**Background**

Research groups want to put instruments on the Moon without building a spacecraft of their own. We need an uncrewed, single-use lunar lander that carries their payloads from a launcher's separation ring to the surface. It spends several weeks in space first. The maker is a small spacecraft workshop that buys engines and most electronics complete. It has no moulding dies and no means of curing large composite parts. It builds one lander a year.

**Goals**

- Carry 90 kg of separate payloads, with 28 V power.
- Hold at least 700 kg of propellant. Main thrust must be at least 1.4 times the fuelled craft's lunar weight.
- Land 500 kg at up to 4 m/s, on slopes up to 10 degrees, whether the feet slide or catch.
- Keep 250 mm clear under the main engines after the hardest landing.
- Collect at least 280 W in full sun.
- Aim a directional antenna 80 degrees either way about two axes.

**Constraints**

- Launch: 6 g along the craft and 2 g across it with full tanks, and sine vibration up to 100 Hz.
- Envelope: 2.1 m high and 2.9 m in diameter. Launch mass: 1,450 kg at most.
- Launcher interface: 1,194 mm clamp band, with a 15 degree wedge flange of 1,215 mm outside diameter and a centring bore of 1,184.3 mm. Below the separation plane, 50 mm is free inside the ring. Outside a radius of 700 mm, 550 mm is free.
- The craft stays unpowered until separation. One failed separation sensor must neither wake it early nor leave it dead. Engine valves shut when power is lost.
- Propellants and helium are loaded and drained from outside the finished craft.
- Electronics stay between -20 and 45 °C in cruise.

## Design

**What the landing and the launch ask**

Landing 500 kg at 4 m/s means absorbing ½ × 500 × 4² = 4,000 J once, in vacuum. At launch the heaviest single load is a full oxidiser tank: about 275 kg at 6 g, or 16 kN. These two cases size most of the structure.

**Four tanks round a core**

Weeks in space rule out cryogenic propellants. I choose monomethylhydrazine and nitrogen tetroxide with nitric oxide, which store well and ignite on contact. For 700 kg, two spheres would each be about 0.85 m across. Stacked above engines that clear the ground, they pass 2.1 m. Side by side, their different densities would pull the centre of mass off the thrust line.

Four tanks stand on the diagonals instead, with the same propellant in opposite tanks. Each is 550 mm across and 974 mm long and holds about 183 l. With 5% left for gas, the four hold about 800 kg.

The shells are 3 mm titanium, rolled and welded between spun domes. At 16 bar the hoop stress is 1.6 × 272 / 3 = 145 MPa. Grade 2 yields near 275 MPa, so at about 30 bar; the relief valves open at 20 bar.

A bought 55 l helium bottle at 310 bar hangs in the core. At that pressure helium takes up about 1.15 times the room of an ideal gas, so used down to 20 bar it gives 55 × (310 / 1.15 − 20) = 13,700 bar-litres, against 731 × 16 = 11,700 needed. Cooling raises the need, to 11,700 × 5/3 = 19,500 if no heat flows into the gas. The bottle misses that by 5,800, and one of about 78 l would be needed. How much heat flows in has to be worked out from the planned burns before release; the model doesn't have a larger bottle.

**A cone that leads everything to the ring**

A truss would need a joint at every load. A spun aluminium cone with a flat top gives one continuous path from tanks and legs to the clamp band. Its wall is 4 mm of 5052. Each tank's axis lies 31 mm outside the cone's top edge, and two 8 mm ribs behind each tank foot lead the weight down to the ring.

The ring is rolled from 6061 and welded on. Its band faces and centring bore are cut afterwards, so that welding can't distort them.

Four shear panels stand on the cone and hold leg tops, decks and tank tops. With no composite shop, panels, decks and roof are isogrid routed from 6061 plate: 3 mm ribs, a 2 mm floor and 7 mm pocket corners for the cutter. Panels and roof get a bonded 1 mm skin, glued in dabs so that the pockets vent. Four bent sheet walls close the core. Two tube stays hold each deck's outer edge.

**Fixed legs that crush once**

Three feet at the same radius would put the tipping line 561 mm from the centre; four put it at 1,122 × cos 45° = 793 mm. Even with the centre of mass at deck height, 1.26 m, the craft tips only at 32 degrees. The pads span 2.51 m, so the legs need no folding joint.

A hydraulic damper needs seals and works many times; this leg works once. A honeycomb cartridge, 236 mm long, crushes at 10 kN over 165 mm. A level landing takes 4,000 / 40,000 = 100 mm. Two legs alone would need 200 mm, but the craft rolls onto the other two. I estimate 140 mm for that case, still to be tested. With its pieces added up and 30 kg of leftover propellant, the craft lands at about 540 kg. That takes 140 × 540 / 500 = 151 mm, so a stroke of 150 mm would run out. The 65 mm lower tube slides in the 75 mm upper tube on two sleeves with 0.7 mm of play, which allows for drawn tube. The pads tilt 20 degrees on ball joints.

**A foot that catches**

On a smooth floor each brace pulls about 5 kN. A foot that catches could ask several times that, so the outriggers that hold the braces are made to bend. Their 19.5 mm steel waist has a plastic modulus of 19.5³ / 6 = 1,236 mm³. At 750 MPa and a 120 mm lever it gives way near 8 kN in the brace, and at about 10 kN as it hardens, if the bar is near that minimum. This steel can reach 1,200 MPa and 12 kN, so each bar's strength has to be measured and its waist turned to suit. The rod ends carry 14 kN.

That limits the side load at the foot to about 6 kN. The lower tube then sees 6,000 × 219 / 7,390 = 178 MPa at the guide's mouth, plus 20 MPa from the crush load. The alloy yields at 276 MPa.

With the braces at 10 kN, each panel is lifted by about 24 kN. Five M8 screws in the cone's slope bear on its wall at 24,000 / (5 × 8 × 4) = 150 MPa.

**Five engines under one plate**

Bought engines of 667 N suit pulsed firing. Four give 2,668 N, only 1.14 times the lunar weight at the 1,450 kg limit. Five give 3,335 N, or 1.42 times. They hang on a 12 mm laser-cut plate, with two ring manifolds above it.

The plate bows by an estimated 2 mm under full thrust, so the heat shield stands 2 mm clear of the engine jackets. Twelve bought 45 N thrusters in four milled blocks steer the craft. In each block, fuel and oxidiser have separate galleries.

**Pointing the antenna**

Each axis has a bought 24 V gear motor rated at 3 N m, a thin-section bearing and a turned housing. On Earth the 0.3 kg array asks 0.3 × 9.81 × 0.055 = 0.16 N m. At launch each axis sees at most about 1 N m, which the 100:1 gearing must hold without a brake. Stops at 90 degrees each way also serve as the zero reference.

**Power that waits for separation**

Ten solar strings fill the roof and give 10 × 34 V × 0.95 A = 323 W. They charge an 840 Wh battery. Off the ground supply, its switches close only with the arming plug in and either of two chains of two separation switches closed. One stuck switch therefore neither wakes the craft nor strands it. All engine and thruster valves are spring-closed.

Cables climb the core's corners through grommets, and slack loops cross the antenna axes. Thruster and fill lines are welded steel tube, clamped closely to keep their resonance above the sine band.

**Order of building and service**

The welded cone comes first, then avionics, panels, helium bottle and core walls. The engine plate goes in with its feed pipes before the tanks, whose outlets are then welded to those pipes' upper ends. Decks and antenna precede the tanks; stays, thrusters, roof and legs follow. A tube cross ties the legs on the ground and comes off before flight.

Fill valves sit on the cone's side, and helium charging and vent valves in the rear wall. A hatch opens the avionics until a tank stands before it. After that, reaching them means cutting welds.

**Check against the brief**

- Payload 90 kg at 28 V: provided for, at 22.5 kg a deck; deck strength to be tested.
- Propellant: met, about 800 kg against 700.
- Thrust: met, 1.42 times lunar weight even at the mass limit.
- Landing: to be tested. By estimate, two-leg landings leave 25 mm of the stroke at 500 kg, and 14 mm at 540 kg.
- Slope: met for standing, by the tipping angle above (32 against 10 degrees). Tripping over a caught foot while landing has still to be worked out.
- Clearance: met if a caught foot stays in place. Nozzles stand at 436 mm. At full stroke they drop 157 mm if the feet slide and 176 mm if they catch, which leaves 260 mm against 250. A caught foot dragged 24 mm outward would take the rest, so that drag has to be calculated.
- Solar power: met, 323 W against 280.
- Antenna: met, 90 degrees each way against 80.
- Launch loads and vibration: to be tested. The lines' lowest resonance is estimated at 160 Hz.
- Envelope: met, 1,900 mm high and 2,618 mm across the decks, within 2,100 and 2,900.
- Interface: met. Nozzles reach 22 of the free 50 mm below the separation plane and feet 458 of 550 mm. The ring has the 1,215 mm, 15 degree wedge and the 1,184.3 mm bore.
- Launch mass: met. With the dry mass as added up, it is about 420 + 800 + 90 = 1,310 kg, under 1,450.
- Unpowered until separation, valves shut without power: met by the circuit for battery and valves; to be tested. Sun on the roof would start the charge regulator early, so the solar line needs a power switch that the separation switches close; at 4 A they can't carry its 9.5 A themselves.
- Outside filling: met, through the valves on the cone and rear wall.
- Temperature: not met in the avionics box, otherwise to be tested. I estimate 30 °C at the cone's top under the avionics in cruise; lunar noon isn't worked out. Cooled through its brass standoffs alone, the flight computer would run some 75 °C hotter, past the 45 °C limit; the boards need a heat path to the box's sleeve.

The main weak spot is dry mass. The pieces add up to 441 kg, with the ground cross and 11 kg of payload. Launch mass still holds at about 1,310 kg, but landing mass passes 500 kg and eats into the last of the stroke: every 10 kg more takes about 3 mm of the 14 mm left. The nozzles have only 10 mm to spare for a longer one. When a foot catches, 165 mm of stroke also bends the outriggers further than 150 mm would, which the landing test must cover. Before release, mass must come off or the 540 kg landing be worked out leg by leg.

design.py (build123d, millimetres) builds the pieces and their assembly, and ends with product, the parts list, where each made piece names the folder of its shop programs. Its other words: bodies: what moves as one, the first standing still; joins: how the copies of a body hold; joints: a tree, each at 0 in the pose drawn; stops: copies that meet at the end of a range; springs: their two ends; cables: drawn only; order: each copy with the way it comes from, and how far; show: about six seconds of the product at work; carries: the load of its use; yearly: how many are made in a year; spec: the ratings, loads, sizes and flows of such a product; drives: what moves each axis; tools: tool points with their payload; balances: it walks, flies, swims or balances. Part 1 of 5:

FILE: design.py
"""Lunar lander: a spun cone, four isogrid shear panels and decks, four tanks, four crush legs and a solar roof."""

import math
import random
from collections import defaultdict
from contextlib import contextmanager

from build123d import *


sin = lambda degrees: math.sin(math.radians(degrees))
cos = lambda degrees: math.cos(math.radians(degrees))
tan = lambda degrees: math.tan(math.radians(degrees))
X, Y, Z = Vector(1, 0, 0), Vector(0, 1, 0), Vector(0, 0, 1)

# ---------------------------------------------------------------- sizes

# Legs and panels stand on the axes, tanks and decks in the bays between them. In both frames x points outward.
HEIGHT = 1900
LEGS = [Rot(0, 0, 90 * k) for k in range(4)]
BAYS = [Rot(0, 0, 45 + 90 * k) for k in range(4)]
RIGHT, REAR, LEFT, FRONT = LEGS
PAYLOAD_BAY, ANTENNA_BAY, LEFT_BAY, SIGN_BAY = BAYS
SIDES = (1, -1)

# Rated loads: a launch at 6 g along z and 2 g across it with full tanks, and a landing of 500 kg at 4 m/s on pads that slide or stick; estimates
CRUSH, TANK_BAR, PAYLOAD_KG = 10000, 16, 90

# Threads and screws; cap screws are class 12.9, and every screw has a lock nut or goes in with locking compound
PITCH = {3: 0.5, 4: 0.7, 5: 0.8, 6: 1, 8: 1.25, 10: 1.5, 12: 1.75, 14: 1.5, 16: 1, 30: 1.5}
CLEAR = {3: 3.4, 4: 4.5, 5: 5.5, 6: 6.6, 8: 9, 10: 10.5, 12: 13.5}
CAP_HEAD = {3: (5.5, 2.5), 4: (7, 3), 5: (8.5, 4), 6: (10, 5), 8: (13, 6), 10: (16, 8)}  # ISO 4762: head, key
NUT = {4: (7, 3.2, 1.8), 5: (8, 4.7, 1.5), 10: (16, 8.4, 3), 12: (18, 10.8, 3.6)}  # ISO 10511: flats, height, insert
CLINCH = (6.4, 0.9, 8.7, 2)  # M5 clinch nut: shank and body
EAR_T = 3  # mounting ears of the bought instruments
PANEL_DOWEL, UNIT_DOWEL, DOWEL_PLAY = (6, 16, 4), (4, 10, 5), 0.03  # ISO 2338: diameter, length, what stands out
DIAMOND_LAND, DIAMOND_UNDER, DIAMOND_FLANK, DIAMOND_SUNK = 1, 0.03, 30, 0.5  # a diamond pin's head: lands, undersize, flanks' angle, start below the face
DIAMOND_TIGHT = 0.02  # its shank is r6 in an H7 hole, so that it can't turn
LEAD_IN = (1.4, 30)  # at the mouth of a reamed bore: width, angle to the axis

# Base cone and launcher ring
CONE_TOP, CONE_FOOT, CONE_R, CONE_LEAN = 755, 488, 526, 20
CONE_T, CONE_BEND, CONE_EYE = 4, 8, 40
CONE_GRIP = CONE_T + 0.09  # a flat head bridges the hollow side of the wall
RING_IN, RING_OUT, RING_T, RING_H, RING_NECK = 570, 624, 8, 30, (589, 597)
BAND_D, BAND_EDGE, BAND_RAMP, BAND_PILOT = 1215, 5.72, 15, (1184.3, 5.8)  # wedge flange and centring bore of the 1194 clamp-band interface
RING_Z, RIM_R, RIM_SCREWS, SWITCH_ANGLE, SWITCH_H = CONE_FOOT - RING_T, 579, 16, 112.5, 28  # heat shield and separation switches on the inner flange
TAB_T, TAB_SPAN, TAB_R, TAB_ANGLES = 5, (130, 245, 880), 614, (15, 22.5)  # no lifting points: the lander is lifted on a cradle under its ring

# Isogrid
CELL, ROOF_CELL, RIB, BORDER, FLOOR, POCKET_R, BOSS_R = 110, 140, 3, 8, 2, 7, 8
SKIN_T = 1

# Shear panels
PLATE_T = 25
PANEL_HALF = (PLATE_T + SKIN_T) / 2
PANEL_TIP, PANEL_KNEE_Z, PANEL_HEEL_Z, PANEL_TOP_R = 970, 1250, 886, 467
PANEL_HIP, PANEL_TOE, GUSSET_TIP_Z = (854, 846), (711, 680), 565
GUSSET_T, GUSSET_SCREWS = 1, ((579, 668), (675, 668), (605, 593))
PANEL_FOOT_SCREWS, PANEL_FOOT_DOWELS, PANEL_SLANT_SCREWS_Z, SLANT_THREAD = (300, 400, 490), (270, 460), range(610, 731, 30), 18
LEDGES = ((245, 1050), (272, 1671))  # inner radius and height of the two shelf ledges
PANEL_INNER, SHELF_T, SHELF_HALF, SHELF_LAP, SHELF_BEAM = 295, 6, 234, 15, 20

# Core
WALL_X, WALL_T, WALL_FLANGE, WALL_NOTCH = 245, 2, 36, (40, 45)
WALL_SCREW_R, WALL_SCREWS_Z = 355, (830, 1080, 1330, 1580, 1830)
WALL_PORTS_Y, WALL_PORTS_Z, TOP_PORT_Y = 150, (1130, 1520), 45  # cable holes behind the tanks
TRUSS_T, TRUSS_HALF, TRUSS_BAR = 6, 200, 24
DUCT, DUCT_D = (212, -150), 24  # way for cables up each corner of the core
PORT_GROMMET, DUCT_GROMMET, EYE_GROMMET = (20, 15, WALL_T), (30, DUCT_D, PLATE_T), (CONE_EYE, 32, CONE_T)  # hole, bore, panel
HATCH, HATCH_LAP, HATCH_SCREWS_Z = (280, 245), 20, (70, 150, 230)  # opens battery and avionics for the tests before the tanks go in

# Decks and stays
DECK_TOP, DECK_ROOT, DECK_CORNER, DECK_HOLE_R = 1260, 380, (1100, 710), 288
BRACKET_LEG, BRACKET_T, BRACKET_FLANGE, BRACKET_HOLE, BRACKETS_R = 72, 2, 28, (40, 17), (968, 760, 550)
STAY_D, STAY_WALL, STAY_SOCKET, STAY_TOP, STAY_FOOT = 14, 2, 14.5, (632, 1622), (1024, 752)
DECK_BLOCK_W, DECK_BLOCK_REACH, DECK_BLOCK_GRIP, DECK_BLOCK_HALF, DECK_BLOCK_SCREWS = 30, 78, 30, 14, (-10, -28)
PANEL_BLOCK_W, PANEL_BLOCK_REACH, PANEL_BLOCK_GRIP, PANEL_BLOCK_EAR, PANEL_BLOCK_SCREW = 22, 36, 22, 6, 16
SIGN_T, SIGN_SPAN, SIGN_CLIPS, CLIP_BAND, CLIP_REACH = 2, (0.52, 0.885), (0.59, 0.83), 1.5, 20

# Roof
ROOF_HALF, ROOF_T, CELLS_T = 564, 30, 1
ROOF_Z = HEIGHT - CELLS_T - SKIN_T - ROOF_T
ROOF_ANGLE, ROOF_ANGLE_L, ROOF_ANGLE_Y = (30, 50, 3), 100, 165  # one bracket at each end of a wall
ROOF_SCREW_Y, ROOF_SCREW_OUT, ROOF_SCREW_DOWN = 25, 18, 25
STRING, STRING_GAP, STRING_AISLE, ROOF_PORT = (216, 546), 5, 20, (80, 0)  # the strings' leads meet in the aisle between the two rows
DECK_GROMMET, ROOF_GROMMET = (16, 12, PLATE_T), (12, 8, ROOF_T + SKIN_T, CELLS_T)  # in the cable ports; the roof's lies flush with the cells

TANK_X, TANK_Z, TANK_R, TANK_T, TANK_BARREL = 557, 1281, 275, 3, 424
UPPER_DOME, LOWER_DOME = (2.5, 50), (4, 110)  # wall and eye; the full tank stands on the lower one
TANK_APEX = TANK_BARREL / 2 + TANK_R
BLANKET_T, BLANKET_END, PLEATS, PLEAT_DEPTH = 2, 497, 84, 7
BLANKET_EYE = 50  # a blanket's eye is drawn out so far toward the core, and goes over the pipe that is welded to the boss
FOOT_TOP, FOOT_W, FOOT_OUT, FOOT_KNEE_Z, FOOT_SCREW_Y, FOOT_SCREWS_UP = 765, 64, 574, 725, 18, (-4, 22)
FOOT_Z, FOOT_HEEL, FOOT_TOE, FOOT_BASE, FOOT_GROOVE = 708, 12, 21, 17, (19.5, 9, 34)  # the grooves between its three ribs: middle, width, upper end
TANK_RIB_T, TANK_RIB_H, TANK_RIB_ANGLE = 8, 46, 3.1  # two ribs behind each foot take the tank's weight down to the launcher ring
OUTLET_NECK = TANK_Z - TANK_APEX - FOOT_TOP
# The outlet boss stands on the foot with its shoulder, and an M10 screw draws its solid pilot down against 6 kN of rebound; nothing is sealed there
OUTLET_D, OUTLET_PILOT, OUTLET_THREAD, OUTLET_DOWEL_Y, FOOT_SEAT = 34, (18, 30), 18, 13, (17, 720)  # seat of the screw's head: diameter, height
OUTLET_Z, OUTLET_BORE, OUTLET_SOCKET, OUTLET_INSIDE, BOSS_INSIDE = 776, 10, (12.2, 4), 14, 8
VANE_T, VANE_W, VANE_R, VANE_TOP, VANE_LAND = 1, 30, 269, 470, 380
TRAP, SCREEN, MESH_T = (90, 120), (30, 110), 1  # diameter and height
LINK_Z, LINK_T, LINK_W, LINK_SCREW, GAS_PORT_Z = 1792, 8, 20, 20, 1783

# Main engines and feed
POST_L, POST_D, POST_R, INNER_POST_R = 125, 16, 385, 150
ENGINE_PLATE_R, ENGINE_PLATE_T, SHIELD_R, SHIELD_T = 400, 12, 587, 1
SHIELD_GAP = 2  # round the engines and the lidar, which swing as the plate bows under thrust
ENGINE_PLATE_TOP = CONE_TOP - CONE_T - POST_L
ENGINE_Z = ENGINE_PLATE_TOP - ENGINE_PLATE_T
ENGINE_R, CENTRE_TURN, ENGINE_PCD, VALVE_X, VALVE_H = 270, 22.5, 100, 17, 44
ENGINE_PILOT, ENGINE_L, JACKET_D, NOZZLE_EXIT = 72, 178, 130, 124
SHIELD_POST_L, HEATER, HEATER_AT = ENGINE_Z - RING_Z, (120, 60, 1.5), (0, -115)
FUEL_RING_R, OX_RING_R, MANIFOLD, MANIFOLD_SEAM, MANIFOLD_ARC = 195, 345, (20, 1.5), -10, 359.98
MANIFOLD_Z = ENGINE_PLATE_TOP + MANIFOLD[0] / 2
ENGINE_PIPE, FEED_PIPE, PIPE_SEAT, PIPE_RISE = (8, 1, 16), (12, 1, 24), 7, 34  # diameter, wall, bend radius
DROP_R, DROP_Z, FEED_TRANSITION_L, ELBOW_L, PYRO_L, SQUIB = 500, 734, 25, 17, 56, 32  # an outlet pipe drops through the cone's top, and ends there
FEED_GROMMET = (16, FEED_PIPE[0], CONE_T)
BELLOWS_L, FILL_STUB, FILL_Z = 40, 30, 670
TAP_ANGLE, HOSE_D, HOSE_SOCKET, STRAP_ANGLE, STRAP_REACH = 33, 5, (5.1, 4), 67.5, 24
LIDAR_X, LIDAR_D, LIDAR_H, LIDAR_SCREW, LOWER_JUNCTION = 280, 80, 140, 32, (0, 115)

# Helium system
# The bottle hangs from the valve shelf by a nut on its upper neck. Its lower neck slides in a bush, with room to grow under pressure
BOTTLE_R, BOTTLE_NECK, NECK_PROUD, NECK_NUT, NECK_BUSH, BOTTLE_GAP, LOWER_NECK_L = 205, 30, 13, (45, 10.7), (34, 42, 2), 4, 16  # bush: outside, flange, its thickness
BOTTLE_OUTLET, GAS_LOOP, GAS_PIPE = 24, (36, 80), (6, 1, 12)
GAS_AXIS, GAS_FIRST, GAS_VALVE_L, GAS_VALVE_H, GAS_VALVE_EAR, TRANSDUCER_H, RELIEF_H, RELIEF_OUTLET = 30, 54, 62, 60, 26, 40, 60, (20, 52)
TEE, TEE_L, TEE_PORT, TEE_VENT, TRANSITION_L = 25, 70, 14, 26, 50
SERVICE_Z, SERVICE_Y, RELIEF_Y, SERVICE_RAIL, SERVICE_STUB = 1750, 80, 120, 32, 36  # charging and vent valves, and the relief valves' nozzles, in the rear wall
UPPER_JUNCTION = (0, -150)

# Clamps and snug grommets hold every 5 mm line so closely that it rings above the 100 Hz at which the launcher's sine vibration ends
CLAMP_AXIS, CLAMP_W, CLAMP_TAB, CLAMP_REACH, TWIN_HALF = 4.5, 12, 1.5, 13, 8  # the line's height over the face; hole to line in a single and in a twin clamp
CLAMP_POST, LINE_GROMMET, LINE_HOLE = (8, 60, 8), (10, HOSE_D, WALL_T), 8  # post: flats, height, stud
FILL_R, FILL_FIRST, FILL_STEP = 445, 20, 30  # fill lines run under the cone's top; degrees from the tank to the first clamp, and on to the next
RISER_R, RISER_CLAMPS_Z, LINK_LINE_Y = 306, range(780, 1761, 245), 18  # the upper clusters' lines climb a panel inside the core, and cross a tank's link
GAS_CLAMPS_AT, LOWER_CLAMP_AT = ((75, -97), (-75, -97), (60, 100)), (372, -100)  # on posts: on the valve shelf, and on the engine plate in a lower cluster's bay

# Thruster clusters
CLUSTER_HALF, GALLERY, GALLERY_D, VALVE_EAR, THRUSTER_VALVE_H = 22, 7, 4, 16, 16
CLUSTER_BACK, NOTCH_HALF, NOTCH_ROOF, ADAPTOR_L = 45, 21, 4, 50  # the face with the two inlets, at the end of a notch
KEY_PIN, MAIN_GALLERY_D = (3, 3), 6.8
# A lower cluster ends in a point: its two long thrusters fire past the legs, and the axial one under the point fires past the launcher ring
LOWER_CLUSTER, LOWER_SIDE, LOWER_CANT, LOWER_AXIAL, LOWER_BACK, LOWER_SCREW = (646, 619), 65, 45, 35, -84, (4.5, 612)
UPPER_CLUSTER, UPPER_SIDE, UPPER_BACK, UPPER_SCREWS = (742, 1807), 40, 608, (20, 38)
ARM_T, ARM_ROOT, ARM_SCREW = 3, 84, (20, 24)
THRUSTER_L, LONG_THRUSTER_L, THRUSTER_MOUTH, THRUSTER_CONE = 50, 90, 52, 25

# Legs; s runs up the strut from the ball's centre
FOOT_R, BALL_Z, LEG_LEAN, STROKE, FOOT_TILT = 1122, 18, 18, 165, 20  # on two legs first, at 10 degrees of tilt and with weak honeycomb, a landing of 540 kg takes 151 of the stroke
UPPER_D, LOWER_D, TUBE_T, SEAT_PLAY, SLIDE_PLAY = 75, 65, 2.5, 0.3, 0.7  # the slide allows for drawn tube that is 0.35 off its size
ANKLE_S, ANKLE_L, GUIDE_S, GUIDE_LIP, GUIDE_L = 28, 22, 219, 6, 90
PISTON_L, PISTON_HEAD, STOP_L, STOP_D, CARTRIDGE_L, CARTRIDGE_D, CUP_FLOOR, VENT_D = 40, 8, 20, 68.6, 236, 63.5, 8, 28
COLLAR_S, COLLAR_H, COLLAR_D, BRACE_EYE_R, PINCH = 354, 26, 84, 58, (77, 10)
CAP_S, CAP_H, CAP_SPIGOT, PIN_S, CHEEK_T, STRUT_EYE = 828, 15, 30, 895, 8, (-36, 30, 857)
WRAP_T, CRINKLE, WRAP_FOLDS, WRAP_ROWS = 1.5, 3, 20, 24
CARTRIDGE_S = CAP_S - CAP_SPIGOT - CUP_FLOOR - CARTRIDGE_L
STOP_S, PISTON_S = GUIDE_S + GUIDE_L, CARTRIDGE_S - PISTON_L
CUP_S, CUP_L = CARTRIDGE_S + STROKE, CARTRIDGE_L - STROKE + CUP_FLOOR
MOUNT_ANGLE, MOUNT_Z, MOUNT_T, KNEE_OUT, KNEE_PIN = 14, 535, 8, 134, 46
# An outrigger is the leg's load limiter: its tough, tapered waist bends at 8 to 10 kN in the brace. A pad that sticks or drags then stays
# where it is while the leg strokes, with 6 kN across the leg at most, which tubes, slide, rod ends and the frame in the cone bear
OUTRIGGER_D, OUTRIGGER_WAIST, OUTRIGGER_TIP, OUTRIGGER_STUD = 25, (19.5, 14), (16, 20), 25
KNEE_SOCKET, KNEE_SEAT, KNEE_DEPTH, KNEE_RIB_T = (45, 74), 4.5, 66, 12  # frame inside the cone that takes the outriggers' moments
MOUNT_SCREWS, MOUNT_EYE, MOUNT_CHEEKS = [(x, y) for x in (-25, 25) for y in (-15, 39)], (0, 28, 21), (4.5, 7)  # plain cheek, tapped cheek
BRACE_D, STRUT_D, FORK_CHEEK, FORK_HALF = 16, 12, 8, 13
ROD_END = {6: (9, 6.75, 20, 36, 24), 10: (14, 10.5, 28, 48, 32)}  # ball width, eye width, eye, to the stud's end, to the rod's end
PAD_D, PAD_H, PAD_FLOOR, PAD_RIB, PAD_RIBS, HUB_D = 265, 14, 2.5, 6, 8, 64
BALL_D, BALL_NECK, BALL_SHOULDER, BALL_PLAY, SEAT_D, RETAINER_T, RETAINER_PCD, RETAINER_SINK = 30, 14, 25, 0.05, 38, 5, 49, 9

# Handling cross
CROSS, CROSS_Z = (50, 2.5), 298
SADDLE_S, SADDLE_TAIL, SADDLE_L, SADDLE_BACK, SADDLE_TAIL_R, STRAP_T = 228, 44, 108, 46, 42, 2

# Avionics on the floor of the core, in the sign bay's frame
BATTERY_AT, BOX_AT, RADIO_AT, IMU_AT, REGULATOR_AT = (0, -110), (-60, 90), (125, 85), (185, -60), (0, 195)
BATTERY, RADIO, IMU, REGULATOR = (230, 150, 95), (110, 90, 55), (70, 70, 80), (100, 50, 40)
ARMING_AT, UMBILICAL_AT = (11, 670), (17, 670)  # on the cone's rear side, where a hand reaches them
BOX, BOX_WALL, BOX_BASE_T, BOX_LID_T, BOX_FEET = (160, 120), 3, 6, 3, (180, 90)
BOX_RIM, BOX_PLAY, BOX_SCREW_X = (8, 10), 0.1, 45  # the base's rim and the lid stand inside the sleeve
BOARD, BOARD_HOLES = (120, 90, 1.6), (110, 80)
STACK = ("Power board", "Load board", "Valve board", "Valve board", "Valve board", "Pyro board", "Flight computer")
# Pin 1 of each connector from the board's middle, with y down as on a layout
POWER_PLUGS = {"Battery": (-31, 30), "Solar": (-41, -37), "Umbilical": (-20, -37), "Arming plug": (-13, -38), "Control": (6, -38), "AZ motor": (24, -38),
               "EL motor": (38, -38), "Rail A": (-19, 37), "Rail B": (1, 37), "Loads": (21, 37), "Computer": (40, 38)}
BATTERY_POLES, BATTERY_LEAD, BATTERY_LEAD_X = 7.2, 4, -72  # pitch of the XT60 plug; each pole has its own lead, up the box's end wall
VALVE_PLUGS, VALVE_OUTPUTS = {"Valve rail": (-44, 37), "Control": (-20, 38)}, [(12.5 * n - 45, -38) for n in range(8)]
PYRO_OUTPUTS, LATCH_OUTPUTS = VALVE_OUTPUTS[:7], [(12.5 * n + 5, 38) for n in range(4)]
VALVE_TRUNKS = ["Engines"] * 10 + ["Lower"] * 6 + ["Upper"] * 8  # the socket that each output of the valve boards goes to
LOADS = {"Radio": ["Radio"], "Heaters": ["Battery", "Engines", "Lower", "Upper"], "Lidar": ["Lower"], "Inertial unit": ["Inertial"], "Star tracker": ["Optics"],
         "Sun sensors": ["Sensors"], "Camera": ["Optics"], **{f"Payload {n}": [socket] for n, socket in enumerate(["Payloads"] * 4 + ["Panel", "Sensors"], 1)}}  # and their sockets
LOAD_OUTPUTS, THERMISTOR_PLUG = dict(zip(LOADS, VALVE_OUTPUTS + LATCH_OUTPUTS[::-1] + [(-7.5, 38)])), (54, 1)
LOAD_PLUGS = {"Bus": (-44, 37), "Control": (-32, 38)}
STANDOFF_M = 3  # both threads, major diameter
STANDOFF_PITCH = 0.5  # thread pitch
STANDOFF_L = 18  # length of the hexagon, the height that it gives
STANDOFF_STUD = 6  # stud length
STANDOFF_AF = 5.5  # width across flats
STANDOFF_DEPTH = 6  # female thread depth
SHORT_STANDOFF_L, SHORT_STANDOFF_DEPTH, LONG_STANDOFF_L = 8, 5, 28  # under the stack, and over it, where the leads turn up into the lid's sockets
BOARDS_Z = [BOX_BASE_T + SHORT_STANDOFF_L + k * (BOARD[2] + STANDOFF_L) for k in range(len(STACK))]
BOX_H = SHORT_STANDOFF_L + (len(STACK) - 1) * STANDOFF_L + len(STACK) * BOARD[2] + LONG_STANDOFF_L
SOCKET_ROWS = {-26: ("Battery", "Inertial", "Radio", "Payloads", "Gimbal"), 0: ("Panel", "Sensors", "Optics", "Umbilical", "Arming plug"),
               26: ("Solar", "Engines", "Lower", "Upper", "Pyro")}
SOCKETS, PLUG_TOP = {name: (28 * k - 56, y) for y, row in SOCKET_ROWS.items() for k, name in enumerate(row)}, 40
JUNCTION = (100, 50, 24)

# Antenna gimbal on the rear deck
GIMBAL_X, GIMBAL_PCD, GIMBAL_FLANGE, GIMBAL_H, GIMBAL_D = 1020, 62, (76, 5), 34, 50
SPINDLE_T, SPINDLE_PCD, SPINDLE_LOCK, SPINDLE_HUB = 9, 38, 15, 10
YOKE_T, YOKE_H, ARRAY_OUT, ARRAY, ARRAY_SCREWS = 3, 70, 50, (140, 140, 10), [(x, y) for x in (20, 45) for y in (-15, 15)]
GIMBAL_TRAVEL, HOMING_Z, HOMING_TIP, HOMING_LAP = 90, 22, 10.5, 23  # each axis finds its zero against a stop; pin and screw take up the last degrees

# Its gear motors
DRIVE_D = 36  # gearbox diameter
DRIVE_MOTOR = 35.8  # motor diameter
DRIVE_GEAR = 39.5  # gearbox length, longer with each stage
DRIVE_CAN = 57  # motor length behind it
DRIVE_ENC = 14  # encoder's length behind the motor, without its plug; 0 without one
DRIVE_SHAFT = 8  # shaft diameter
DRIVE_FLAT = 7  # shaft thickness at the flat
DRIVE_CUT = 15  # length of the flat
DRIVE_E = 20  # shaft length from the front face
DRIVE_BOSS = 22  # centring boss diameter
DRIVE_BH = 2.5  # centring boss height
DRIVE_PCD = 28  # bolt circle
DRIVE_N = 4  # tapped holes
DRIVE_MS = 3  # thread of the holes
DRIVE_DEEP = 7  # depth of the holes

# Its bearings
BEARING_D = 30  # bore
BEARING_OD = 42  # outer diameter
BEARING_B = 7  # width
BEARING_PITCH = 36.0  # balls' circle
BEARING_BALL = 3.0  # ball diameter, about
BEARING_N = 22  # balls, about
BEARING_LIP = 37.8  # outer ring's inner diameter at the top; wider where angular contact leaves the shoulder off

# Instruments and payloads
MAST_R, MAST_Z, MAST_H, MAST_SEAT_T, MAST_SCREWS_Z = 875, 1617, 140, 8, (1675, 1700)
PANEL_BOX, PANEL_BOX_LID, HIGH_BOX_AT, LOW_BOX_AT = (130, 105, 98), 14, (662, 1438), (875, 1050)
SUN_SENSOR, SUN_SENSOR_AT = (66, 52, 36), (552, 1694)
HOOP_T, HOOP_W, HOOP_TOP, HOOP_OUT, HOOP_SCREWS = 6, 32, 1550, 988, ((690, 1534), (870, 1278), (905, 1278))
RACK, RACK_AT = (150, 170, 148), (950, 150)
SMALL_BOX, SMALL_BOX_AT = (80, 90, 55), (880, 330)
LARGE_BOX, LARGE_BOX_AT = (210, 200, 175), (225, 865)
CAMERA, CAMERA_AT = (70, 70, 60), (1140, 0)  # under the antenna's deck, looking down
TRACKER, TRACKER_AT, BAFFLE = (60, 70, 64), (1150, 125), (60, 80)  # beside it in the deck's shade, looking outward
ROOF_SENSOR = (30, 30, 16)  # on the roof's rear edge, looking the way the cells do

# ---------------------------------------------------------------- places
# A place's z points out of the face; a screw sits there with its shank along -z.


def at(point, way=Z, x=None):
    return Location(Plane(origin=point, z_dir=way, x_dir=x))


def way_of(place, way=Z):
    return (place * Pos(way)).position - place.position


def spot(place, *point):
    return (place * Pos(*point)).position


def level(point, z):
    return Vector(point.X, point.Y, z)


def within(frame, places):
    return [frame.inverse() * p for p in places]


def ring_of(radius, count, start=0, z=0):
    return [Pos(radius * cos(start + 360 * k / count), radius * sin(start + 360 * k / count), z) for k in range(count)]


def corners(size, z=0):
    return [Pos(a * size[0] / 2, b * size[1] / 2, z) for a in SIDES for b in SIDES]


def ears(size):
    return [Pos(side * (size[0] / 2 + 9), 0) for side in SIDES]


def dowel_seats(size):
    return [Pos(side * (size[0] / 2 - 8), 0) for side in SIDES]


def under(places, depth=0):
    """The same holes, seen from the other face."""
    return [p * Pos(0, 0, -depth) * Rot(180, 0, 0) for p in places]


def in_bay(x, y):
    """A point of a leg's frame, in the frame of the bay after that leg."""
    return (x + y) * cos(45), (y - x) * cos(45)


def cone_r(z):
    return CONE_R + (CONE_TOP - z) * tan(CONE_LEAN)


def on_cone(angle, z):
    """On the cone's outside: x runs round it, y up its slope."""
    return Rot(0, 0, angle) * at((cone_r(z), 0, z), (cos(CONE_LEAN), 0, sin(CONE_LEAN)), Y)


def on_panel(side, r, z, x=X):
    return at((r, side * PANEL_HALF, z), side * Y, x)


PANEL_SLOPE = Vector(PANEL_TIP - PANEL_TOP_R, 0, PANEL_KNEE_Z - ROOF_Z).normalized()


def on_edge(z):
    """On a panel's sloping edge; x runs down it."""
    return at(Vector(PANEL_TOP_R, 0, ROOF_Z) + PANEL_SLOPE * ((z - ROOF_Z) / PANEL_SLOPE.Z), PANEL_SLOPE.cross(Y), PANEL_SLOPE)


# Panels, core and decks
PANEL = at((0, PANEL_HALF, 0), -Y, X)
GUSSET_OUTLINE = [(cone_r(PANEL_TOE[1]), PANEL_TOE[1]), (cone_r(GUSSET_TIP_Z), GUSSET_TIP_Z), (cone_r(GUSSET_TIP_Z) + 6, GUSSET_TIP_Z + 2), PANEL_TOE]
PANEL_OUTLINE = [(LEDGES[0][0], CONE_TOP), (CONE_R, CONE_TOP), *GUSSET_OUTLINE[1:], PANEL_HIP,
                 (PANEL_TIP, PANEL_HEEL_Z), (PANEL_TIP, PANEL_KNEE_Z), (PANEL_TOP_R, ROOF_Z), (PANEL_INNER, ROOF_Z),
                 (PANEL_INNER, LEDGES[1][1]), LEDGES[1], (LEDGES[1][0], LEDGES[0][1]), LEDGES[0]]
PANEL_FEET = [Pos(r, 0, CONE_TOP) for r in PANEL_FOOT_SCREWS]
PANEL_SLANT_FEET = [on_cone(0, z) for z in PANEL_SLANT_SCREWS_Z]
PANEL_DOWELS = [Pos(r, 0, CONE_TOP) for r in PANEL_FOOT_DOWELS]
LEDGE_HOLES = [Pos(r + 7, 0, z) for r, z in LEDGES]
WALL = at((WALL_X, 0, CONE_TOP), X, Y)
WALL_HALF = WALL_X - PANEL_HALF / cos(45)
DECK_Z = DECK_TOP - PLATE_T
DECK_HANGERS = [at((r - BRACKET_HOLE[1], side * (PANEL_HALF + BRACKET_HOLE[0]), DECK_Z), -Z) for r in BRACKETS_R for side in SIDES]
ROOF_SCREWS_Y = [end * ROOF_ANGLE_Y + side * ROOF_SCREW_Y for end in SIDES for side in SIDES]
ROOF_HANGERS = [at((WALL_X + WALL_T + ROOF_SCREW_OUT, y, ROOF_Z), -Z) for y in ROOF_SCREWS_Y]
ROOF_WALL_HOLES = [at((WALL_X, y, ROOF_Z - ROOF_SCREW_DOWN), X) for y in ROOF_SCREWS_Y]
WALL_PORTS = [(side * WALL_PORTS_Y, z) for side in SIDES for z in WALL_PORTS_Z] + [(TOP_PORT_Y, GAS_PORT_Z)]
LINK_LINE_Z = LINK_Z + LINK_T + CLAMP_AXIS
LINE_PORTS = [(0, GAS_PORT_Z)] + [(side * LINK_LINE_Y, LINK_LINE_Z) for side in SIDES]
HATCH_HOLES = [Pos(side * (HATCH[0] / 2 + 11), z) for side in SIDES for z in HATCH_SCREWS_Z]
TANK_R_ON_PANEL = TANK_X * cos(45)
LINK_MIDDLE = LINK_Z + LINK_T / 2
LINK_HOLES = [(TANK_R_ON_PANEL, LINK_MIDDLE + side * LINK_SCREW) for side in SIDES]
SERVICE_SEATS = [at((WALL_X + WALL_T, y, SERVICE_Z), X) for y in (-RELIEF_Y, -SERVICE_Y, 0, SERVICE_Y, RELIEF_Y)]  # fuel relief and vent, helium, oxidiser vent and relief

# Launcher ring
RING = Pos(0, 0, CONE_FOOT)
RIM_HOLES = ring_of(RIM_R, RIM_SCREWS, 180 / RIM_SCREWS)
SWITCHES = ring_of(RIM_R, 4, SWITCH_ANGLE)
TAB_HOLES = [(TAB_R * cos(a), TAB_R * sin(a)) for a in TAB_ANGLES]


def stay_line(side):
    """From the panel's face to the deck's top, in the panel's frame."""
    return Vector(STAY_TOP[0], side * PANEL_HALF, STAY_TOP[1]), Vector(STAY_FOOT[0], side * STAY_FOOT[1], DECK_TOP)


def stay_blocks(side):
    top, foot = stay_line(side)
    run = foot - top
    return at(top, side * Y, (run.X, 0, run.Z)), at(foot, Z, (run.X, run.Y, 0))


STAY_RUN = stay_line(1)[1] - stay_line(1)[0]
STAY_TO_PANEL, STAY_TO_DECK = 90 - STAY_RUN.get_angle(Y), STAY_RUN.get_angle(Z) - 90
STAY_START = PANEL_BLOCK_REACH - PANEL_BLOCK_GRIP + 1
STAY_L = round(STAY_RUN.length - STAY_START - DECK_BLOCK_REACH + DECK_BLOCK_GRIP - 1)
PANEL_BLOCK_HOLES = [Pos(0, side * PANEL_BLOCK_SCREW) for side in SIDES]
DECK_BLOCK_HOLES = [Pos(x, 0) for x in DECK_BLOCK_SCREWS]
DECK_BLOCK_AXIS = Rot(0, STAY_TO_DECK - 90, 0)
DECK_BLOCK_LOCK = DECK_BLOCK_AXIS * at((DECK_BLOCK_HALF, 0, DECK_BLOCK_REACH - DECK_BLOCK_GRIP / 2), X)
PANEL_BLOCK_AXIS, PANEL_BLOCK_HALF = Rot(0, 90 - STAY_TO_PANEL, 0), 13
PANEL_BLOCK_LOCK = PANEL_BLOCK_AXIS * at((-PANEL_BLOCK_HALF, 0, PANEL_BLOCK_REACH - PANEL_BLOCK_GRIP / 2), -X)

# The sign lies on the two stays of its bay; x runs down the slope
SIGN_STAYS = [(leg * Pos(top), leg * Pos(foot)) for leg, side in ((FRONT, 1), (RIGHT, -1)) for top, foot in [stay_line(side)]]
SIGN_RUNS = [(foot.position - top.position) for top, foot in SIGN_STAYS]
SIGN_UP = SIGN_RUNS[1].cross(SIGN_RUNS[0]).normalized()
SIGN = at((SIGN_STAYS[0][0].position + SIGN_STAYS[1][0].position) / 2 + SIGN_UP * (STAY_D / 2 + CLIP_BAND), SIGN_UP, SIGN_RUNS[0] + SIGN_RUNS[1])
SIGN_CLIP_PLACES = [[at(top.position + run * f, run * side, SIGN_UP.cross(run * side)) for f in SIGN_CLIPS]
                    for (top, _), run, side in zip(SIGN_STAYS, SIGN_RUNS, SIDES)]
CLIP_HOLE = at((CLIP_REACH, STAY_D / 2 + CLIP_BAND, 0), Y)

# Legs: the strut's frame has z up the strut and x outward
STRUT = Pos(FOOT_R, 0, BALL_Z) * Rot(0, -LEG_LEAN, 0)
LEG_PIN = spot(STRUT, 0, 0, PIN_S)
PINCH_HOLE = at((-PINCH[0], PINCH[1], COLLAR_H / 2), Y)
CAP_LOCKS = [Rot(0, 0, 60 * k + 30) * at((UPPER_D / 2, 0, CAP_S - CAP_SPIGOT / 2), X) for k in range(6)]
CROSS_HALF = spot(STRUT, -SADDLE_BACK, 0, 0).X - (CROSS_Z - spot(STRUT, -SADDLE_BACK, 0, 0).Z) * tan(LEG_LEAN)


def mount(side):
    return on_cone(side * MOUNT_ANGLE, MOUNT_Z)


def pin_between(eye, other, axis, toward):
    """The pin through an eye: square to its rod and to the axis of the piece that carries it; x points along the rod."""
    way = axis.cross(other - eye).normalized()
    return at(eye, way if way.dot(toward) > 0 else -way, other - eye)


def brace_pins(side):
    """The lower brace: at the collar, and at the knee."""
    knee = spot(mount(side), 0, 0, KNEE_OUT)
    seen = spot(STRUT.inverse(), knee)
    eye = spot(STRUT, Vector(seen.X, seen.Y).normalized() * BRACE_EYE_R + Z * (COLLAR_S + COLLAR_H / 2))
    return pin_between(eye, knee, way_of(STRUT), side * Y), pin_between(knee, eye, way_of(mount(side)), side * Y)


def strut_pins(side):
    """The upper strut: at the leg's cap, and at the mount on the cone."""
    top, low = spot(STRUT, STRUT_EYE[0], side * STRUT_EYE[1], STRUT_EYE[2]), spot(mount(side), *MOUNT_EYE)
    return pin_between(top, low, way_of(STRUT), side * Y), pin_between(low, top, way_of(mount(side)), Z)


def rod_length(pins, d):
    return round((pins[1].position - pins[0].position).length - 2 * ROD_END[d][4], 1)


# Tank feet, in a bay's frame
FOOT = on_cone(0, FOOT_Z)
FOOT_HOLES = [on_cone(side * math.degrees(FOOT_SCREW_Y / cone_r(FOOT_Z)), FOOT_Z + up) for side in SIDES for up in FOOT_SCREWS_UP]
FOOT_FACE, FOOT_SCREW = Pos(TANK_X, 0, FOOT_TOP), at((TANK_X, 0, FOOT_SEAT[1]), -Z)
FOOT_DOWEL = FOOT_FACE * Pos(0, OUTLET_DOWEL_Y)
OUTLET = Pos(TANK_X, 0, TANK_Z - TANK_APEX) * Rot(180, 0, 0)

# Feed: welded all the way from the side of a tank's boss, down through the cone's top, and inward to its ring
OUTLET_PORT = at((TANK_X - OUTLET_D / 2, 0, OUTLET_Z), -X)
DROP = Pos(DROP_R, 0, CONE_TOP)
FEED_Z = DROP_Z - FEED_TRANSITION_L - ELBOW_L
FEED = at((DROP_R - ELBOW_L, 0, FEED_Z), X, Y)
FILLS = ((1, 68), (-1, 122), (-1, 159), (1, 112))  # for each tank: the way that its fill line runs round the cone, and the angle of its fill valve
FILL_VALVES = [on_cone(angle, FILL_Z) for _, angle in FILLS]
FEED_VALVES = [bay * FEED * Rot(0, 0, 90 + 90 * way) for bay, (way, _) in zip(BAYS, FILLS)]
ENGINES = [leg * Pos(ENGINE_R, 0, ENGINE_Z) for leg in LEGS] + [Rot(0, 0, 180 + CENTRE_TURN) * Pos(0, 0, ENGINE_Z)]
ENGINE_HOLES = ring_of(ENGINE_PCD / 2, 4, 45)
HANGERS, SHIELD_POSTS = ring_of(POST_R, 8, 22.5), ring_of(POST_R, 8) + ring_of(INNER_POST_R, 4, 45)
STRAPS = [leg * Rot(0, 0, STRAP_ANGLE) * Pos(r, 0) for r in (FUEL_RING_R, OX_RING_R) for leg in LEGS]
LIDAR = PAYLOAD_BAY * Pos(LIDAR_X, 0)
LIDAR_HOLES = [LIDAR * Pos(0, side * LIDAR_SCREW) for side in SIDES]
LIDAR_PORT = LIDAR * Pos(-LIDAR_SCREW / 2, -LIDAR_SCREW / 2)
GAS_VALVES = [Rot(0, 0, turn) * Pos(GAS_FIRST + (k + 0.5) * GAS_VALVE_L, 0) for turn in (0, 180) for k in range(3)]
GAS_VALVE_HOLES = [Pos(0, side * GAS_VALVE_EAR) for side in SIDES]


def engine_pipe(span):
    """A hoop from a valve's inlet over to a ring manifold, span further along x."""
    return [(0, 0, 0), (0, 0, PIPE_RISE), (span, 0, PIPE_RISE), (span, 0, MANIFOLD_Z + PIPE_SEAT - ENGINE_Z - VALVE_H)]


ENGINE_PIPES = {"Engine pipe": engine_pipe(OX_RING_R - ENGINE_R - VALVE_X), "Centre fuel pipe": engine_pipe(FUEL_RING_R - VALVE_X),
                "Centre oxidiser pipe": engine_pipe(OX_RING_R - VALVE_X)}
FEED_START = FEED * Pos(0, 0, -PYRO_L - BELLOWS_L)


def drop_pipe(span, fall):
    """Inward from its start, and down."""
    return [(0, 0, 0), (-span, 0, 0), (-span, 0, -fall)]


OUTLET_START = spot(OUTLET_PORT, 0, 0, -OUTLET_SOCKET[1])
FEED_PIPES = {"Outlet pipe": drop_pipe(OUTLET_START.X - DROP_R, OUTLET_Z - DROP_Z),
              **{kind: drop_pipe(FEED_START.position.X - radius, FEED_Z - MANIFOLD_Z - PIPE_SEAT) for kind, radius in (("Fuel feed", FUEL_RING_R), ("Oxidiser feed", OX_RING_R))}}
GAS_LOOP_POINTS = [(0, BOTTLE_OUTLET, 0), (0, GAS_LOOP[1], 0), (*GAS_LOOP, 0), (GAS_LOOP[0], 0, 0), (GAS_FIRST, 0, 0)]

# Clusters: bay, and hand; an upper cluster's roll thruster points to that side
LOWER_CLUSTERS, UPPER_CLUSTERS = ((SIGN_BAY, 1), (ANTENNA_BAY, -1)), ((LEFT_BAY, 1), (PAYLOAD_BAY, -1))
LOWER_HUB, UPPER_HUB = Pos(LOWER_CLUSTER[0], 0, LOWER_CLUSTER[1]), Pos(UPPER_CLUSTER[0], 0, UPPER_CLUSTER[1])
LOWER_HOLES = [on_cone(side * LOWER_SCREW[0], LOWER_SCREW[1]) for side in SIDES]
LOWER_PORT = on_cone(0, LOWER_CLUSTER[1] - CLUSTER_HALF - 9)
UPPER_HOLES = [at((UPPER_BACK + x, side * UPPER_SIDE, UPPER_CLUSTER[1]), side * Y) for side in SIDES for x in UPPER_SCREWS]
ARM_R, ARM_L = (UPPER_BACK + UPPER_SIDE) * cos(45), (UPPER_BACK - UPPER_SIDE) * cos(45) - PANEL_HALF
ARM_HOLES = [(ARM_R - ARM_SCREW[0], UPPER_CLUSTER[1] + side * ARM_SCREW[1]) for side in SIDES]


def upper_faces(hand):
    """The seats of an upper cluster's radial, roll and axial thrusters."""
    ways = [X, hand * Y, Z]
    return [at(way * CLUSTER_HALF, way, ways[(k + hand) % 3]) for k, way in enumerate(ways)]


def lower_faces(hand):
    """The seats of a lower cluster's two canted thrusters and its axial one."""
    ways = [Vector(cos(LOWER_CANT), side * sin(LOWER_CANT)) for side in SIDES]
    return [at(way * LOWER_SIDE * sin(LOWER_CANT), way, -Z if hand > 0 else way.cross(Z)) for way in ways] + [at((LOWER_AXIAL, 0, -CLUSTER_HALF), -Z, hand * Y)]


def cluster_ports(hand, up):
    """A cluster's fuel inlet and its oxidiser inlet."""
    return [at((-CLUSTER_BACK, side * hand * GALLERY, side * up * GALLERY), -X) for side in SIDES]


# Clamps: the screw stands at the place, and the lines run along y, beside it
FILL_TURNS = [range(FILL_FIRST, (way * (angle - 45 - 90 * k)) % 360 - FILL_STEP // 2, FILL_STEP) for k, (way, angle) in enumerate(FILLS)]
FILL_CLAMPS = [[bay * Rot(0, 0, way * turn) * at((FILL_R - CLAMP_REACH, 0, CONE_TOP - CONE_T), -Z, X) for turn in turns] for bay, (way, _), turns in zip(BAYS, FILLS, FILL_TURNS)]
RISER_LEGS = [bay * Rot(0, 0, -45) for bay, _ in UPPER_CLUSTERS]
RISER_CLAMPS = [on_panel(1, RISER_R, z) for z in RISER_CLAMPS_Z]
LINK_CLAMP_Y = LINK_LINE_Y + CLAMP_REACH
LINK_CLAMPS = [at((TANK_X - LINK_CLAMP_Y, side * LINK_CLAMP_Y, LINK_Z + LINK_T), Z, -side * Y) for side in SIDES]
GAS_CLAMPS = [at((*where, 0), Z, Y) for where in GAS_CLAMPS_AT]

LOWER_CLAMPS = [bay * at((*LOWER_CLAMP_AT, 0), Z, Y) for bay, _ in LOWER_CLUSTERS]

# Equipment
FLOOR_UNITS = {name: SIGN_BAY * Pos(*where, CONE_TOP) * Rot(0, 0, turn) for name, where, turn in
               (("Battery", BATTERY_AT, 0), ("Box", BOX_AT, 0), ("Transponder", RADIO_AT, 90), ("Inertial unit", IMU_AT, 90), ("Charge regulator", REGULATOR_AT, 0))}
ARMING, UMBILICAL = ANTENNA_BAY * on_cone(*ARMING_AT), ANTENNA_BAY * on_cone(*UMBILICAL_AT)
BATTERY_HOLES = corners((BATTERY[0] + 18, BATTERY[1] - 30))
FLOOR_HOLES = {"Battery": BATTERY_HOLES, "Box": corners(BOX_FEET), "Transponder": ears(RADIO), "Inertial unit": ears(IMU), "Charge regulator": ears(REGULATOR)}
IMU_DOWELS = [FLOOR_UNITS["Inertial unit"] * p for p in dowel_seats(IMU)]
PANEL_BOXES = [leg * on_panel(side, *where, Z) for leg, side, where in ((FRONT, 1, HIGH_BOX_AT), (RIGHT, 1, LOW_BOX_AT), (REAR, -1, LOW_BOX_AT), (LEFT, 1, LOW_BOX_AT))]
SUN_SENSOR_PLACE = on_panel(-1, *SUN_SENSOR_AT, Z)
CAMERA_PLACE, TRACKER_PLACE = at((*CAMERA_AT, DECK_Z), -Z, Y), at((*TRACKER_AT, DECK_Z), -Z, Y)
ROOF_SENSOR_PLACE = ANTENNA_BAY * at((ROOF_HALF, 0, ROOF_Z + ROOF_T / 2), X, Y)
RACK_HOLES = [Pos(-40, side * (RACK[1] / 2 + 9)) for side in SIDES]
DECK_UNITS = {"Capsule rack": (Pos(*RACK_AT), RACK_HOLES), "Small payload": (Pos(*SMALL_BOX_AT), ears(SMALL_BOX)),
              "Large payload": (Pos(*LARGE_BOX_AT), ears(LARGE_BOX))}
GIMBAL_HOLES = ring_of(GIMBAL_PCD / 2, 4, 45)
SPINDLE_HOLES = ring_of(SPINDLE_PCD / 2, 4, 45)
HOMING_PIN = at((-SPINDLE_HUB, 0, HOMING_Z), -X)
HOMING_STOPS = [Rot(0, 0, side * (GIMBAL_TRAVEL + HOMING_LAP)) * at((-GIMBAL_D / 2, 0, HOMING_Z), -X) for side in SIDES]
DECK_PORT = (GIMBAL_X - 70, 0)
GIMBAL_STACK = GIMBAL_H + SPINDLE_T
AZIMUTH = ANTENNA_BAY * Pos(GIMBAL_X, 0, DECK_TOP + POST_L)
YOKE = AZIMUTH * Pos(0, 0, GIMBAL_STACK) * Rot(0, 0, 180)
YOKE_SEAT = at((-GIMBAL_STACK, 0, YOKE_H), X, Y)
ELEVATION = YOKE * YOKE_SEAT
ARRAY_SEAT = at((0, ARRAY_OUT, 0), Y, Z)

# M5 holes right through a shear panel, as radius and height
PANEL_HOLES = ([(WALL_SCREW_R, z) for z in WALL_SCREWS_Z] + [(r - BRACKET_HOLE[1], DECK_Z - BRACKET_HOLE[0]) for r in BRACKETS_R]
               + [*LINK_HOLES, *ARM_HOLES, *HOOP_SCREWS] + [(RISER_R, z) for z in RISER_CLAMPS_Z]
               + [(p.position.X, p.position.Z) for p in [stay_blocks(1)[0] * h for h in PANEL_BLOCK_HOLES]
                  + [on_panel(1, *where, Z) * e for where in (HIGH_BOX_AT, LOW_BOX_AT) for e in ears(PANEL_BOX)] + [SUN_SENSOR_PLACE * e for e in ears(SUN_SENSOR)]])

# ---------------------------------------------------------------- features


def drill(places, d, depth, through=True):
    """Drills into the active part. A blind hole ends in the drill's point."""
    end = [(d / 2, -depth - 1), (0, -depth - 1)] if through else [(d / 2, -depth), (0, -depth - d / 2 / tan(59))]
    tool = Solid.revolve(Face(Wire.make_polygon([(r, 0, z) for r, z in [(0, 1.5), (d / 2, 1.5), *end]])), 360, Axis.Z)
    add([p * tool for p in places], mode=Mode.SUBTRACT)


def counterbore(places, d, depth):
    """Sinks a flat seat in the active part, down to each place."""
    add([p * Solid.make_cylinder(d / 2, depth) for p in places], mode=Mode.SUBTRACT)


def tap(places, d, depth, through=False):
    """Taps the active part. A blind thread has three pitches of drilled hole under it."""
    core, deep = tap_drill(d) / 2, depth + 3 * PITCH[d]
    end = [(d / 2, -depth - 1), (0, -depth - 1)] if through else [(d / 2, -depth), (core, -depth), (core, -deep), (0, -deep - core / tan(59))]
    tool = Solid.revolve(Face(Wire.make_polygon([(r, 0, z) for r, z in [(0, 1.5), (d / 2, 1.5), *end]])), 360, Axis.Z)
    add([p * tool for p in places], mode=Mode.SUBTRACT)


def tap_drill(d):
    return round(d - PITCH[d] + 0.001, 1)


def ream(places, d, depth, through=True):
    """Reams the active part. A blind hole is drilled a millimetre deeper."""
    core = ream_drill(d) / 2
    end = [(d / 2, -depth - 1), (0, -depth - 1)] if through else [(d / 2, -depth), (core, -depth), (core, -depth - 1), (0, -depth - 1 - core / tan(59))]
    tool = Solid.revolve(Face(Wire.make_polygon([(r, 0, z) for r, z in [(0, 1.5), (d / 2, 1.5), *end]])), 360, Axis.Z)
    add([p * tool for p in places], mode=Mode.SUBTRACT)


def ream_drill(d):
    return round(d - 0.2, 1) if d < 13 else round(d) - 0.5


def lead_in(place, d):
    """Widens a bore of the active part above the place."""
    add(place * Solid.make_cone(d / 2, d / 2 + LEAD_IN[0], LEAD_IN[0] / tan(LEAD_IN[1])), mode=Mode.SUBTRACT)


def round_corners(sketch, points, radius):
    fillet([v for v in sketch.vertices() if any(math.dist((v.X, v.Y), p) < 0.05 for p in points)], radius)


def outline(points, plane=Plane.XY, rounded=(), radius=POCKET_R):
    with BuildSketch() as sketch:
        add(Face(Wire.make_polygon(points if area(points) > 0 else points[::-1])))
        if rounded:
            round_corners(sketch, rounded, radius)
    return plane * sketch.sketch


def half_section(points):
    """Radius and height, to be revolved about z."""
    return outline(points, Plane.XZ)


def area(points):
    return sum(a[0] * b[1] - a[1] * b[0] for a, b in zip(points, [*points[1:], points[0]])) / 2


def bent(points, thickness, radius, plane=Plane.XZ):
    """The side view of bent sheet: the metal lies left of the line through the points; radius is inside the bends."""
    line = [Vector(p) for p in points]
    ways = [(b - a).normalized() for a, b in zip(line, line[1:])]
    lefts = [Z.cross(w) for w in [ways[0], *ways, ways[-1]]]
    far = [p + (a + b) * (thickness / (1 + a.dot(b))) for p, a, b in zip(line, lefts, lefts[1:])]
    with BuildSketch() as sketch:
        Polygon(*line, *far[::-1], align=None)
        for k in range(1, len(line) - 1):
            inner, outer = (far[k], line[k]) if ways[k - 1].cross(ways[k]).Z > 0 else (line[k], far[k])
            round_corners(sketch, [(inner.X, inner.Y)], radius)
            round_corners(sketch, [(outer.X, outer.Y)], radius + thickness)
    return plane * sketch.sketch


def stud(d, start, way, length):
    """The outline of a thread that stands on a shoulder at start: relief, thread, chamfer."""
    root, relief = d / 2 - 0.7 * PITCH[d], 3
    return [(root, start), (root, start + way * relief), (d / 2, start + way * relief),
            (d / 2, start + way * (length - 0.7 * PITCH[d])), (root, start + way * length)]


def clip(polygon, point, normal, gap):
    """What lies at least gap in front of a line."""
    high, kept = [(p - point).dot(normal) - gap for p in polygon], []
    for k, p in enumerate(polygon):
        if (high[k - 1] < 0) != (high[k] < 0):
            kept.append(polygon[k - 1] + (p - polygon[k - 1]) * (high[k - 1] / (high[k - 1] - high[k])))
        if high[k] >= 0:
            kept.append(p)
    return kept


def isogrid(border, bosses, cell=CELL):
    """Triangular pockets inside a border and clear of the bosses (x, y, radius), each as the polygon through the centres of its corners."""
    edges = [(Vector(a), Vector(b) - Vector(a)) for a, b in zip(border, [*border[1:], border[0]])]
    xs, ys, rise, pockets = [p[0] for p in border], [p[1] for p in border], cell * sin(60), []
    inside = lambda p: sum((a.Y > p.Y) != (a.Y + e.Y > p.Y) and p.X < a.X + e.X * (p.Y - a.Y) / e.Y for a, e in edges) % 2
    near = lambda p: ([(a + e * min(max((p - a).dot(e) / e.dot(e), 0), 1), BORDER) for a, e in edges]
                      + [(Vector(x, y), r) for x, y, r in bosses if math.hypot(x - p.X, y - p.Y) < r + cell])
    room = lambda p: min((p - q).length - r for q, r in near(p)) if inside(p) else 0
    for column in range(math.floor(min(xs) / rise), math.ceil(max(xs) / rise)):
        for row in range(math.floor(2 * min(ys) / cell), math.ceil(2 * max(ys) / cell) + 1):
            flip = (column + row) % 2
            base, tip, y = (column + flip) * rise, (column + 1 - flip) * rise, row * cell / 2
            pocket = triangle = [Vector(base, y - cell / 2), Vector(tip, y), Vector(base, y + cell / 2)][::1 - 2 * flip]
            middle = sum(triangle, Vector()) / 3
            seed = middle if room(middle) > 2 * POCKET_R else max(((middle + p) / 2 for p in triangle), key=room)
            if room(seed) <= 0:
                continue
            for a, b in zip(triangle, [*triangle[1:], triangle[0]]):
                pocket = clip(pocket, a, Z.cross(b - a).normalized(), RIB / 2 + POCKET_R)
            for point, gap in near(seed):
                pocket = clip(pocket, point, (seed - point).normalized(), gap + POCKET_R)
            pocket = [(p.X, p.Y) for k, p in enumerate(pocket) if (p - pocket[k - 1]).length > 1.5]
            if len(pocket) > 2 and area(pocket) > 60:
                pockets.append(pocket)
    return pockets


def pocket_faces(pockets, z):
    return [Pos(0, 0, z) * Face(Wire.make_polygon(p).offset_2d(POCKET_R)) for p in pockets]


def cone_seat(frame, z):
    """The cone's side round height z of the frame's meridian, as the cylinder that a seat is milled to."""
    radius = cone_r(z) / cos(CONE_LEAN)
    return frame * Pos(0, -150, -radius) * Rot(-90, 0, 0) * Rot(0, 0, 90) * Solid.make_cylinder(radius, 300)


def tube(d, wall, length):
    with BuildPart() as part:
        with BuildSketch():
            Circle(d / 2)
            Circle(d / 2 - wall, mode=Mode.SUBTRACT)
        extrude(amount=length)
    return part.part


def pipe(points, d, wall, radius):
    with BuildPart() as part:
        with BuildLine() as path:
            FilletPolyline(*points, radius=radius)
        with BuildSketch(Plane(points[0], z_dir=Vector(points[1]) - Vector(points[0]))):
            Circle(d / 2)
            Circle(d / 2 - wall, mode=Mode.SUBTRACT)
        sweep(path=path.wire())
    return part.part


def tapped_rod(d, length, thread, depth):
    with BuildPart() as part:
        Cylinder(d / 2, length, align=(Align.CENTER, Align.CENTER, Align.MIN))
        tap([Pos(0, 0, length), at((0, 0, 0), -Z)], thread, depth)
    return part.part


def creases(rings):
    """Crumpled foil: flat facets from each ring of points to the next."""
    return [Face(Wire.make_polygon(corners)) for low, high in zip(rings, rings[1:]) for k in range(len(low))
            for corners in ((low[k - 1], low[k], high[k]), (low[k - 1], high[k], high[k - 1]))]


def crumpled_sleeve(rings, thickness):
    inner, outer = rings(0)[1:-1], rings(thickness)[1:-1]
    rims = [Face(Wire.make_polygon(outer[k]), [Wire.make_polygon(inner[k])]) for k in (0, -1)]
    with BuildPart() as part:
        add(Solid(Shell(creases(inner) + creases(outer) + rims)), clean=False)
    return part.part

# ---------------------------------------------------------------- structure

CONE = Pos(0, 0, CONE_TOP)
CONE_RIM_Z = CONE_FOOT + CONE_T * sin(CONE_LEAN)


def make_cone():
    with BuildPart() as part:
        revolve(bent([(cone_r(CONE_RIM_Z), CONE_RIM_Z - CONE_TOP), (CONE_R, 0), (CONE_EYE / 2, 0)], CONE_T, CONE_BEND), Axis.Z)
        everywhere = lambda frames, places: within(CONE, [f * p for f in frames for p in places])
        lower_bays = [bay for bay, _ in LOWER_CLUSTERS]
        drill(everywhere(LEGS, PANEL_FEET) + everywhere(BAYS, FOOT_HOLES) + everywhere(lower_bays, LOWER_HOLES), CLEAR[6], CONE_T)
        drill(everywhere(LEGS, PANEL_SLANT_FEET), CLEAR[8], CONE_T)
        drill(everywhere(LEGS, [mount(side) * Pos(*p) for side in SIDES for p in MOUNT_SCREWS]) + HANGERS, CLEAR[5], CONE_T + 1)
        drill(everywhere(LEGS, [mount(side) for side in SIDES]), OUTRIGGER_D + 0.5, CONE_T)
        drill(everywhere(BAYS, [DROP]), FEED_GROMMET[0], CONE_T)
        lines = [(bay, spot(LOWER_HUB, port.position)) for bay, hand in LOWER_CLUSTERS for port in cluster_ports(hand, -1)]
        drill(within(CONE, [bay * on_cone(math.degrees(p.Y / cone_r(p.Z)), p.Z) for bay, p in lines]), 2 * HOSE_D, CONE_T)
        drill(everywhere(lower_bays, [LOWER_PORT]), 8, CONE_T)
        drill([leg * Pos(RISER_R + side * TWIN_HALF, PANEL_HALF + CLAMP_AXIS) for leg in RISER_LEGS for side in SIDES], LINE_HOLE, CONE_T)
        drill(within(CONE, [FLOOR_UNITS[name] * p for name in FLOOR_UNITS for p in FLOOR_HOLES[name]] + under(sum(FILL_CLAMPS, []), CONE_T)), CLINCH[0], CONE_T)
        tap(within(CONE, [ARMING, UMBILICAL, *FILL_VALVES]), 16, CONE_T, through=True)
        ream(everywhere(LEGS, PANEL_DOWELS), PANEL_DOWEL[0] + DOWEL_PLAY, CONE_T)
        ream(within(CONE, IMU_DOWELS), UNIT_DOWEL[0], CONE_T)
    return part.part


def ring_section(stock=0):
    """Flange, neck and the clamp band's wedge; stock is left on the faces that are cut after welding."""
    (inner, outer), edge, pilot = RING_NECK, BAND_D / 2 + stock, BAND_PILOT[0] / 2 - stock
    ramp = lambda r: BAND_EDGE - RING_H + (BAND_D / 2 - r) * tan(BAND_RAMP) + stock
    return [(RING_IN, 0), (RING_IN, -RING_T), (inner, -RING_T), (inner, BAND_PILOT[1] - RING_H), (pilot, BAND_PILOT[1] - RING_H), (pilot, -RING_H - stock),
            (edge, -RING_H - stock), (edge, ramp(edge)), (outer, ramp(outer)), (outer, -RING_T), (RING_OUT, -RING_T), (RING_OUT, 0)]


def make_launcher_ring():
    """The launcher's band grips the wedge and lets it go; its springs push on the face below."""
    with BuildPart() as part:
        revolve(half_section(ring_section()), Axis.Z)
        tap(RIM_HOLES, 5, RING_T, through=True)
        tap(SWITCHES, 10, RING_T, through=True)
        tap([Pos(side * x, y) for side in SIDES for x, y in TAB_HOLES], 6, RING_T, through=True)
    return part.part


TANK_RIB = at((0, TANK_RIB_T / 2, 0), -Y, X)


def make_tank_rib():
    wall = lambda z, depth=0: (cone_r(z) - (CONE_T + 0.1 + depth) / cos(CONE_LEAN), z)
    top = CONE_TOP - CONE_T - 0.1
    with BuildPart() as part:
        extrude(outline([wall(CONE_FOOT), wall(top - CONE_BEND), wall(top, CONE_BEND), wall(top, TANK_RIB_H), wall(CONE_FOOT, TANK_RIB_H)]), TANK_RIB_T)
    return part.part


def make_handling_tab():
    (near, far, tip), middle = TAB_SPAN, sum(TAB_ANGLES) / 2
    root = lambda y: ((RING_NECK[1] + 2 - y * sin(middle)) / cos(middle), y)
    with BuildPart() as part:
        with BuildSketch():
            add(outline([root(near), (tip, near), (tip, far), root(far)], rounded=[(tip, near), (tip, far)], radius=4))
            with Locations((tip - 50, (near + far) / 2)):
                Circle(24, mode=Mode.SUBTRACT)
            with Locations((tip - 205, far)):
                RectangleRounded(20, 40, 4, mode=Mode.SUBTRACT)
            with Locations(TAB_HOLES):
                Circle(CLEAR[6] / 2, mode=Mode.SUBTRACT)
        extrude(amount=TAB_T)
    return part.part


def panel_outline():
    return outline(PANEL_OUTLINE, rounded=[PANEL_OUTLINE[k] for k in (1, 5, 10, 12)])


PANEL_EDGE_HOLES = {6: within(PANEL, under(PANEL_FEET)), 5: within(PANEL, LEDGE_HOLES + [on_edge(z) for z in MAST_SCREWS_Z])}
PANEL_SLANT_HOLES = within(PANEL, under(PANEL_SLANT_FEET))
PANEL_DOWEL_HOLES = within(PANEL, under(PANEL_DOWELS))


def panel_pockets():
    roots = [spot(p, 0, 0, -10) for places in (*PANEL_EDGE_HOLES.values(), PANEL_DOWEL_HOLES) for p in places]
    slant = [spot(p, 0, 0, -10) for p in PANEL_SLANT_HOLES]
    bosses = [(*p, BOSS_R) for p in (*PANEL_HOLES, *GUSSET_SCREWS)] + [(p.X, p.Y, 14) for p in roots] + [(p.X, p.Y, 22) for p in slant]
    return isogrid(PANEL_OUTLINE, bosses + [(LEG_PIN.X, LEG_PIN.Z, 40)])
